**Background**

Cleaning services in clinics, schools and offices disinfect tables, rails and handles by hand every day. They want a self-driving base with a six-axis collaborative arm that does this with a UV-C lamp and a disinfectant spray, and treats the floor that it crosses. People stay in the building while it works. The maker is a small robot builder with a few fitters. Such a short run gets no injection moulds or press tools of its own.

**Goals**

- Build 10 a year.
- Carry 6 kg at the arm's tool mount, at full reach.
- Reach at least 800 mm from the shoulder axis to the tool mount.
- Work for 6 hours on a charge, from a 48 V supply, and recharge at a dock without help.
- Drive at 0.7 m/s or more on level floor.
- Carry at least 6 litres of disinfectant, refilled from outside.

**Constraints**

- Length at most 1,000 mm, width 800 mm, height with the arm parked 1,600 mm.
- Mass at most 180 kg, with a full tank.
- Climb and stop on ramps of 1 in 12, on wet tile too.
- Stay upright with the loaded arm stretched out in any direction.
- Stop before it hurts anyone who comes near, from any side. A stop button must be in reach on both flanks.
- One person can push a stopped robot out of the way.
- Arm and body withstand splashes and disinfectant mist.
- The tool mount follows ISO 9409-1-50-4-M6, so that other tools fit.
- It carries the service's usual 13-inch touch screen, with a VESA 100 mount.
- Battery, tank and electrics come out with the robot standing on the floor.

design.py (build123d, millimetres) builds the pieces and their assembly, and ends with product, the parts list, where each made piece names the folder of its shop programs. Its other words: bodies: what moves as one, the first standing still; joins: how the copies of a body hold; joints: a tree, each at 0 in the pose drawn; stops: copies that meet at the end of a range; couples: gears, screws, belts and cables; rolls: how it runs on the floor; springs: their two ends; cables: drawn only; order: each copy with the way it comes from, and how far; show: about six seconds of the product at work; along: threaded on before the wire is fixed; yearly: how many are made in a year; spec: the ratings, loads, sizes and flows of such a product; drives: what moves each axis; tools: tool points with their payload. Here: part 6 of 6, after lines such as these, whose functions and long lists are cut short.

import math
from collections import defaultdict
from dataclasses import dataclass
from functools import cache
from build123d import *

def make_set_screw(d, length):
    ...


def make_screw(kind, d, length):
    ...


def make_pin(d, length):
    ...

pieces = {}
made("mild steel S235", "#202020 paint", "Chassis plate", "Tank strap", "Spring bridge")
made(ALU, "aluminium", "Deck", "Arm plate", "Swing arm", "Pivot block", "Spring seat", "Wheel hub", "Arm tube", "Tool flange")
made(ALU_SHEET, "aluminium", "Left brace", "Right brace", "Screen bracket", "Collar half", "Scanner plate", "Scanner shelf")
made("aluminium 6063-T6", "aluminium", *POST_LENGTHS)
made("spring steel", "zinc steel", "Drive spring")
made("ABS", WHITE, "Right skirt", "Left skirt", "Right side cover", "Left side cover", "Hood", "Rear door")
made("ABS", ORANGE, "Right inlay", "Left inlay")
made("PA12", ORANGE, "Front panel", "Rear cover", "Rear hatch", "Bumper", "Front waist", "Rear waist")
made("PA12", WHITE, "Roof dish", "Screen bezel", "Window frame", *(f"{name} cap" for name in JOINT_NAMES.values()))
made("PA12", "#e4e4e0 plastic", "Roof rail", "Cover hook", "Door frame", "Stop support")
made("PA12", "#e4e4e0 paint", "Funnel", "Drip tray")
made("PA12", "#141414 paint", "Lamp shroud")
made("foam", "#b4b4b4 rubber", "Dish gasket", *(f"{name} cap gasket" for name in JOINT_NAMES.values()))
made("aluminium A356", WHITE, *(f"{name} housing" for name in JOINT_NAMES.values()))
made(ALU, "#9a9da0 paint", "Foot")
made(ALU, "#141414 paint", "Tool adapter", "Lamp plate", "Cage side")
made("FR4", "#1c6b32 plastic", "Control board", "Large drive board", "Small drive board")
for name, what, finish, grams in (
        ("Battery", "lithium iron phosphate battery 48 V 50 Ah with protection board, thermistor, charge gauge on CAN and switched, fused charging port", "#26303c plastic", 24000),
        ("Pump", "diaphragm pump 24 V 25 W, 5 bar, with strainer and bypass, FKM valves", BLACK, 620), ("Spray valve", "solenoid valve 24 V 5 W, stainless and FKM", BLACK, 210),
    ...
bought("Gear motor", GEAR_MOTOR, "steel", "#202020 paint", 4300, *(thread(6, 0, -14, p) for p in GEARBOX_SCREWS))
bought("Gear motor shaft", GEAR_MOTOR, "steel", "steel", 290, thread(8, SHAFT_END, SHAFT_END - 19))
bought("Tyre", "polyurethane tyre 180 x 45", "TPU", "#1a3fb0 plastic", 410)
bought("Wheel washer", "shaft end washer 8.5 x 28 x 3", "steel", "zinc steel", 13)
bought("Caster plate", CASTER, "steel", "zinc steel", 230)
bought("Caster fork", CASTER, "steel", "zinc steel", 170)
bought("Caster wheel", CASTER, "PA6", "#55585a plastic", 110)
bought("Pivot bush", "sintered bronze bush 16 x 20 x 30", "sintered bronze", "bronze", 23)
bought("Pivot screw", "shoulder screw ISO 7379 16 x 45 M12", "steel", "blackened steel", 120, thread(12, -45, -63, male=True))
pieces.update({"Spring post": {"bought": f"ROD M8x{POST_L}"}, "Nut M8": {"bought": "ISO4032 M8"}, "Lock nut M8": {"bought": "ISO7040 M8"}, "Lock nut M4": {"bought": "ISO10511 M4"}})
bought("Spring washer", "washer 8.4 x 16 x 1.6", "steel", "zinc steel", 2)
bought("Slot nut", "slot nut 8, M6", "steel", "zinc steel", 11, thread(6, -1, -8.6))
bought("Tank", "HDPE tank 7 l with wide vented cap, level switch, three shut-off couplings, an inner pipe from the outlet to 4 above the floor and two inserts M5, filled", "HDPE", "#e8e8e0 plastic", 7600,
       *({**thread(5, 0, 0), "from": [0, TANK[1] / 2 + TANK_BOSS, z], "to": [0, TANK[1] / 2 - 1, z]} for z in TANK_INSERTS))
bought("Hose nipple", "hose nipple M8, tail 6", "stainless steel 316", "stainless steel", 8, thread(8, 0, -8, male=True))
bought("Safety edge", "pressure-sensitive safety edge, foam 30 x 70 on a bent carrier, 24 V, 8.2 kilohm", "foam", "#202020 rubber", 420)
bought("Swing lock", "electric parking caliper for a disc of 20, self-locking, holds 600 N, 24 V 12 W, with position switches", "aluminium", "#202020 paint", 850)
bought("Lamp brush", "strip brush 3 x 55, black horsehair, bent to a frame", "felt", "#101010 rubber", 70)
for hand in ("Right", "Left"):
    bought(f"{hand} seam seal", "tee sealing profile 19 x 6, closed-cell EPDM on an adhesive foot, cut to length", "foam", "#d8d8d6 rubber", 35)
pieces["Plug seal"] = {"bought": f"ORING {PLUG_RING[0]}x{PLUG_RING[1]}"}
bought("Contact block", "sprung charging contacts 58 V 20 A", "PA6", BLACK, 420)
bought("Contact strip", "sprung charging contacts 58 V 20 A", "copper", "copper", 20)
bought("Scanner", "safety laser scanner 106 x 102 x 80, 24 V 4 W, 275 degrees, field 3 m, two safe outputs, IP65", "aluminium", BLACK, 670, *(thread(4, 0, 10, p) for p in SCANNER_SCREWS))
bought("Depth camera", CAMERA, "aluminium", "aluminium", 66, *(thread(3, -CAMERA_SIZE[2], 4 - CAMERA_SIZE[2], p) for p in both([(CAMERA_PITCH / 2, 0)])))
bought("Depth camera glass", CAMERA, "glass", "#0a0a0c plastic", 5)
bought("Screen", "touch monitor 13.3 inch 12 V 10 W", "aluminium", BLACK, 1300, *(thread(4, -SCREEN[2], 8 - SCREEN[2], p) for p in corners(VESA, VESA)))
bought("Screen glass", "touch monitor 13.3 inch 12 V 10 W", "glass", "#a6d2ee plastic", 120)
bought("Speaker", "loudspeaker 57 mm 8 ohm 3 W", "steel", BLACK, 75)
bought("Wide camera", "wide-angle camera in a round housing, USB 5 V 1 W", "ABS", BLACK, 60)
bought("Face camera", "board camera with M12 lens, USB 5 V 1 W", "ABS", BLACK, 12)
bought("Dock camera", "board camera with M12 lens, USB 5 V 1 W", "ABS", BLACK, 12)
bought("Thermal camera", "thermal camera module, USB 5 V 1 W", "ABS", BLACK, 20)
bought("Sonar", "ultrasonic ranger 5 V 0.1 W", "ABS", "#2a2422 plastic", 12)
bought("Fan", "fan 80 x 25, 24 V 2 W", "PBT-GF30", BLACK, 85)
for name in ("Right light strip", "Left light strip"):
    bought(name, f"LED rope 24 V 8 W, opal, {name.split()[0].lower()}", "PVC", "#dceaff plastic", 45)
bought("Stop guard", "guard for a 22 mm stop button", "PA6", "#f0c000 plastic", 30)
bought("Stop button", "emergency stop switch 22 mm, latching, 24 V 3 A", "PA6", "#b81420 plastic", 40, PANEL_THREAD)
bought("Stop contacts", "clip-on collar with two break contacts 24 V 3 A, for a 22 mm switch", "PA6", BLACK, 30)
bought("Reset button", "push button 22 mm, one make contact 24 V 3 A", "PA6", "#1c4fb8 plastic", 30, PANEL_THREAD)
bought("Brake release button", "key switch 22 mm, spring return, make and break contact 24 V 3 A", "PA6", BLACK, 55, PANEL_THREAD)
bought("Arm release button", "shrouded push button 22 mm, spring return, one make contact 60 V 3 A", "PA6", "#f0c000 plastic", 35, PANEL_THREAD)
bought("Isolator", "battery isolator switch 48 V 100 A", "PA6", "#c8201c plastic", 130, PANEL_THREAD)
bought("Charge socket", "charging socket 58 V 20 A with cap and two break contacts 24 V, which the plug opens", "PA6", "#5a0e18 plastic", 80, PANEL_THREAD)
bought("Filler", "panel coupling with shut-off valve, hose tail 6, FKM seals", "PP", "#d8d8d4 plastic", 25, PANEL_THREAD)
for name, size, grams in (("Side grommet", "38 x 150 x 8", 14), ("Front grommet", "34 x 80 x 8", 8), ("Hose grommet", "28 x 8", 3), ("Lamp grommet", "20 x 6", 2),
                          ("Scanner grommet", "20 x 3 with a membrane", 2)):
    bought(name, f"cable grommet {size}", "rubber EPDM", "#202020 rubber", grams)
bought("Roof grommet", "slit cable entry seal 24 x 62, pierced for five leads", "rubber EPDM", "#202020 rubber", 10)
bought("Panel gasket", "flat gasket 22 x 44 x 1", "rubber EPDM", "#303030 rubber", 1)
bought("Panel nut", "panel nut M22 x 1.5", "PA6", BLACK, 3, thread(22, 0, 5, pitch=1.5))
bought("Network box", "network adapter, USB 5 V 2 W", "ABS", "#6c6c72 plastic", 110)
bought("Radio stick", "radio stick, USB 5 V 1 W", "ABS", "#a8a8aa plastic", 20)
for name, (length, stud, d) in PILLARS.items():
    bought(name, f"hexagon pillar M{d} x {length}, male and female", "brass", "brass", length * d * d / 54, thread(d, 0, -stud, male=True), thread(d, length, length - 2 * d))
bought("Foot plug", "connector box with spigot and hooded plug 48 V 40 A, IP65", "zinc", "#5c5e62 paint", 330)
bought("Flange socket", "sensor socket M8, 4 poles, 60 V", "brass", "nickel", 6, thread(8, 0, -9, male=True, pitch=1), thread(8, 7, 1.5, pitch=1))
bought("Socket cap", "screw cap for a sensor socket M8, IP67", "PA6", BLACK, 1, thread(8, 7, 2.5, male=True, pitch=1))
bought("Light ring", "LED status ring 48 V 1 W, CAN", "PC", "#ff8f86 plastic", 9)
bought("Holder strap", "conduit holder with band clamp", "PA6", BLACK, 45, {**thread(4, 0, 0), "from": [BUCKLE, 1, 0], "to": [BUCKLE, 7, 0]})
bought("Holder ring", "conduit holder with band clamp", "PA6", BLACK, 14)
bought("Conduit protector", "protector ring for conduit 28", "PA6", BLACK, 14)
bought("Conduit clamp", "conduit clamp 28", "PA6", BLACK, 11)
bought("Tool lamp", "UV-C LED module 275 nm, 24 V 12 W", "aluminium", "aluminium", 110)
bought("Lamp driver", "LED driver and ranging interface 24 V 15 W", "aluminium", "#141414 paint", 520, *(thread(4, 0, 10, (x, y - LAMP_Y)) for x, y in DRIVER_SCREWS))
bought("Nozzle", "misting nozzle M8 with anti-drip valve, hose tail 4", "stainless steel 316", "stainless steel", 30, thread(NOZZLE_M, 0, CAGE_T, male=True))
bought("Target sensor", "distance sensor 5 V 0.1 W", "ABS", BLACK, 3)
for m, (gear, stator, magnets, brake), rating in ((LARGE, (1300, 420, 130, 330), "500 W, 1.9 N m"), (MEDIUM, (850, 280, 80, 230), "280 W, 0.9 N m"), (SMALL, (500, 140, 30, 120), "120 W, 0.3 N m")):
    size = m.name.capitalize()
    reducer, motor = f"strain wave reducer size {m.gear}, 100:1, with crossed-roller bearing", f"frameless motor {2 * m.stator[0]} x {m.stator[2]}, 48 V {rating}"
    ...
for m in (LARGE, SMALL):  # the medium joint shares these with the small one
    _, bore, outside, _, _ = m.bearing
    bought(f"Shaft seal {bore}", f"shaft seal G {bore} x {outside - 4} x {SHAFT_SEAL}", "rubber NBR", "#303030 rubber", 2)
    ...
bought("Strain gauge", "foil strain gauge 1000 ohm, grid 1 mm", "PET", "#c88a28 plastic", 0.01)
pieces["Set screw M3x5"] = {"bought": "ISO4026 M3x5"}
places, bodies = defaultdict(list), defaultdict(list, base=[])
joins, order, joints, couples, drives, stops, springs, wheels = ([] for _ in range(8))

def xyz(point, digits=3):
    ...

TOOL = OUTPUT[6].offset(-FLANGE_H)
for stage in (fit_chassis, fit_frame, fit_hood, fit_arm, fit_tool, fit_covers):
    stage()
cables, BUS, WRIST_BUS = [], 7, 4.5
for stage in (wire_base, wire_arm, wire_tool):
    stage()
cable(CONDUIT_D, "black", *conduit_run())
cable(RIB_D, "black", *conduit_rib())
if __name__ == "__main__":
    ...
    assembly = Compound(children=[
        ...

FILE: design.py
        *[at * make_screw("Button screw", 4, 14) for at in places["Button screw M4x14"]],  # Button screw M4x14

        *[at * make_screw("Button screw", 4, 16) for at in places["Button screw M4x16"]],  # Button screw M4x16
        *[at * make_screw("Button screw", 4, 20) for at in places["Button screw M4x20"]],  # Button screw M4x20
        *[at * make_screw("Button screw", 4, 30) for at in places["Button screw M4x30"]],  # Button screw M4x30
        *[at * make_screw("Button screw", 4, 35) for at in places["Button screw M4x35"]],  # Button screw M4x35
        *[at * make_screw("Button screw", 5, 10) for at in places["Button screw M5x10"]],  # Button screw M5x10
        *[at * make_screw("Button screw", 5, 16) for at in places["Button screw M5x16"]],  # Button screw M5x16
        *[at * make_screw("Button screw", 5, 20) for at in places["Button screw M5x20"]],  # Button screw M5x20
        *[at * make_screw("Button screw", 6, 10) for at in places["Button screw M6x10"]],  # Button screw M6x10
        *[at * make_screw("Button screw", 6, 12) for at in places["Button screw M6x12"]],  # Button screw M6x12
        *[at * make_screw("Button screw", 8, 16) for at in places["Button screw M8x16"]],  # Button screw M8x16
        *[at * make_screw("Cap screw", 3, 8) for at in places["Cap screw M3x8"]],  # Cap screw M3x8
        *[at * make_screw("Cap screw", 3, 16) for at in places["Cap screw M3x16"]],  # Cap screw M3x16
        *[at * make_screw("Cap screw", 4, 16) for at in places["Cap screw M4x16"]],  # Cap screw M4x16
        *[at * make_screw("Cap screw", 4, 20) for at in places["Cap screw M4x20"]],  # Cap screw M4x20
        *[at * make_screw("Cap screw", 5, 16) for at in places["Cap screw M5x16"]],  # Cap screw M5x16
        *[at * make_screw("Cap screw", 5, 20) for at in places["Cap screw M5x20"]],  # Cap screw M5x20
        *[at * make_screw("Cap screw", 5, 25) for at in places["Cap screw M5x25"]],  # Cap screw M5x25
        *[at * make_screw("Cap screw", 6, 16) for at in places["Cap screw M6x16"]],  # Cap screw M6x16
        *[at * make_screw("Cap screw", 6, 20) for at in places["Cap screw M6x20"]],  # Cap screw M6x20
        *[at * make_screw("Cap screw", 6, 30) for at in places["Cap screw M6x30"]],  # Cap screw M6x30
        *[at * make_screw("Cap screw", 8, 25) for at in places["Cap screw M8x25"]],  # Cap screw M8x25
        *[at * make_screw("Countersunk screw", 4, 12) for at in places["Countersunk screw M4x12"]],  # Countersunk screw M4x12
        *[at * make_screw("Countersunk screw", 4, 25) for at in places["Countersunk screw M4x25"]],  # Countersunk screw M4x25
        *[at * make_screw("Countersunk screw", 8, 25) for at in places["Countersunk screw M8x25"]],  # Countersunk screw M8x25
        *[at * make_screw("Countersunk screw", 8, 35) for at in places["Countersunk screw M8x35"]],  # Countersunk screw M8x35
        *[at * make_set_screw(3, 5) for at in places["Set screw M3x5"]],  # Set screw M3x5
        *[at * make_screw("Cover screw", 3, 16) for at in places["Cover screw 3x16"]],  # Cover screw 3x16
        *[at * make_screw("Cover screw", 4, 16) for at in places["Cover screw 4x16"]],  # Cover screw 4x16
        *[at * make_screw("Tapping screw", 3.5, 9.5) for at in places["Tapping screw 3.5x9.5"]],  # Tapping screw 3.5x9.5
        *[at * make_screw("Tapping screw", 3.5, 13) for at in places["Tapping screw 3.5x13"]],  # Tapping screw 3.5x13
        *[at * make_screw("Tapping screw", 4.2, 16) for at in places["Tapping screw 4.2x16"]],  # Tapping screw 4.2x16
        *[at * make_pin(3, 12) for at in places["Dowel 3x12"]],  # Dowel 3x12
        *[at * make_pin(4, 12) for at in places["Dowel 4x12"]],  # Dowel 4x12
        *[at * make_pin(4, 14) for at in places["Dowel 4x14"]],  # Dowel 4x14
        *[at * make_pin(5, 16) for at in places["Dowel 5x16"]],  # Dowel 5x16
        *[at * make_pin(6, 14) for at in places["Dowel 6x14"]],  # Dowel 6x14
        *[at * make_pin(6, 16) for at in places["Dowel 6x16"]],  # Dowel 6x16
        *[at * make_pin(6, 20) for at in places["Dowel 6x20"]],  # Dowel 6x20
    ])

product = {
    "name": "Mobile disinfection robot with a six-axis arm", "yearly": 10,
    "pieces": pieces, "bodies": dict(bodies), "joins": joins, "joints": joints, "couples": couples, "drives": drives, "stops": stops, "springs": springs,
    "rolls": {"along": [0, -1, 0], "wheels": wheels},
    "tools": [{"on": "Tool flange-1", "at": xyz(TOOL.origin), "payload_kg": 6}],
    "cables": cables, "order": order,
    "show": [
        {"move": {"roll": 300}, "seconds": 1},
        {"move": {"J2": 38, "J3": -40, "J5": -75}, "seconds": 1.2},
        {"light": True, "seconds": 0.5},
        {"move": {"J1": 50, "J4": 30, "J5": -30, "J6": 45}, "seconds": 1},
        {"move": {"J1": -50, "J4": -30, "J6": -45}, "seconds": 1.5},
        {"move": {"J1": 0, "J2": 0, "J3": 0, "J4": 0, "J5": 0, "J6": 0}, "seconds": 1.2},
        {"move": {"roll": 600}, "seconds": 1}],
    "spec": {"grams": 160000, "volts": 48, "run_hours": 6,
             "mates": [["Tool flange-1", "PCD 50"], ["Screen bracket-1", "VESA 100"]]},
}
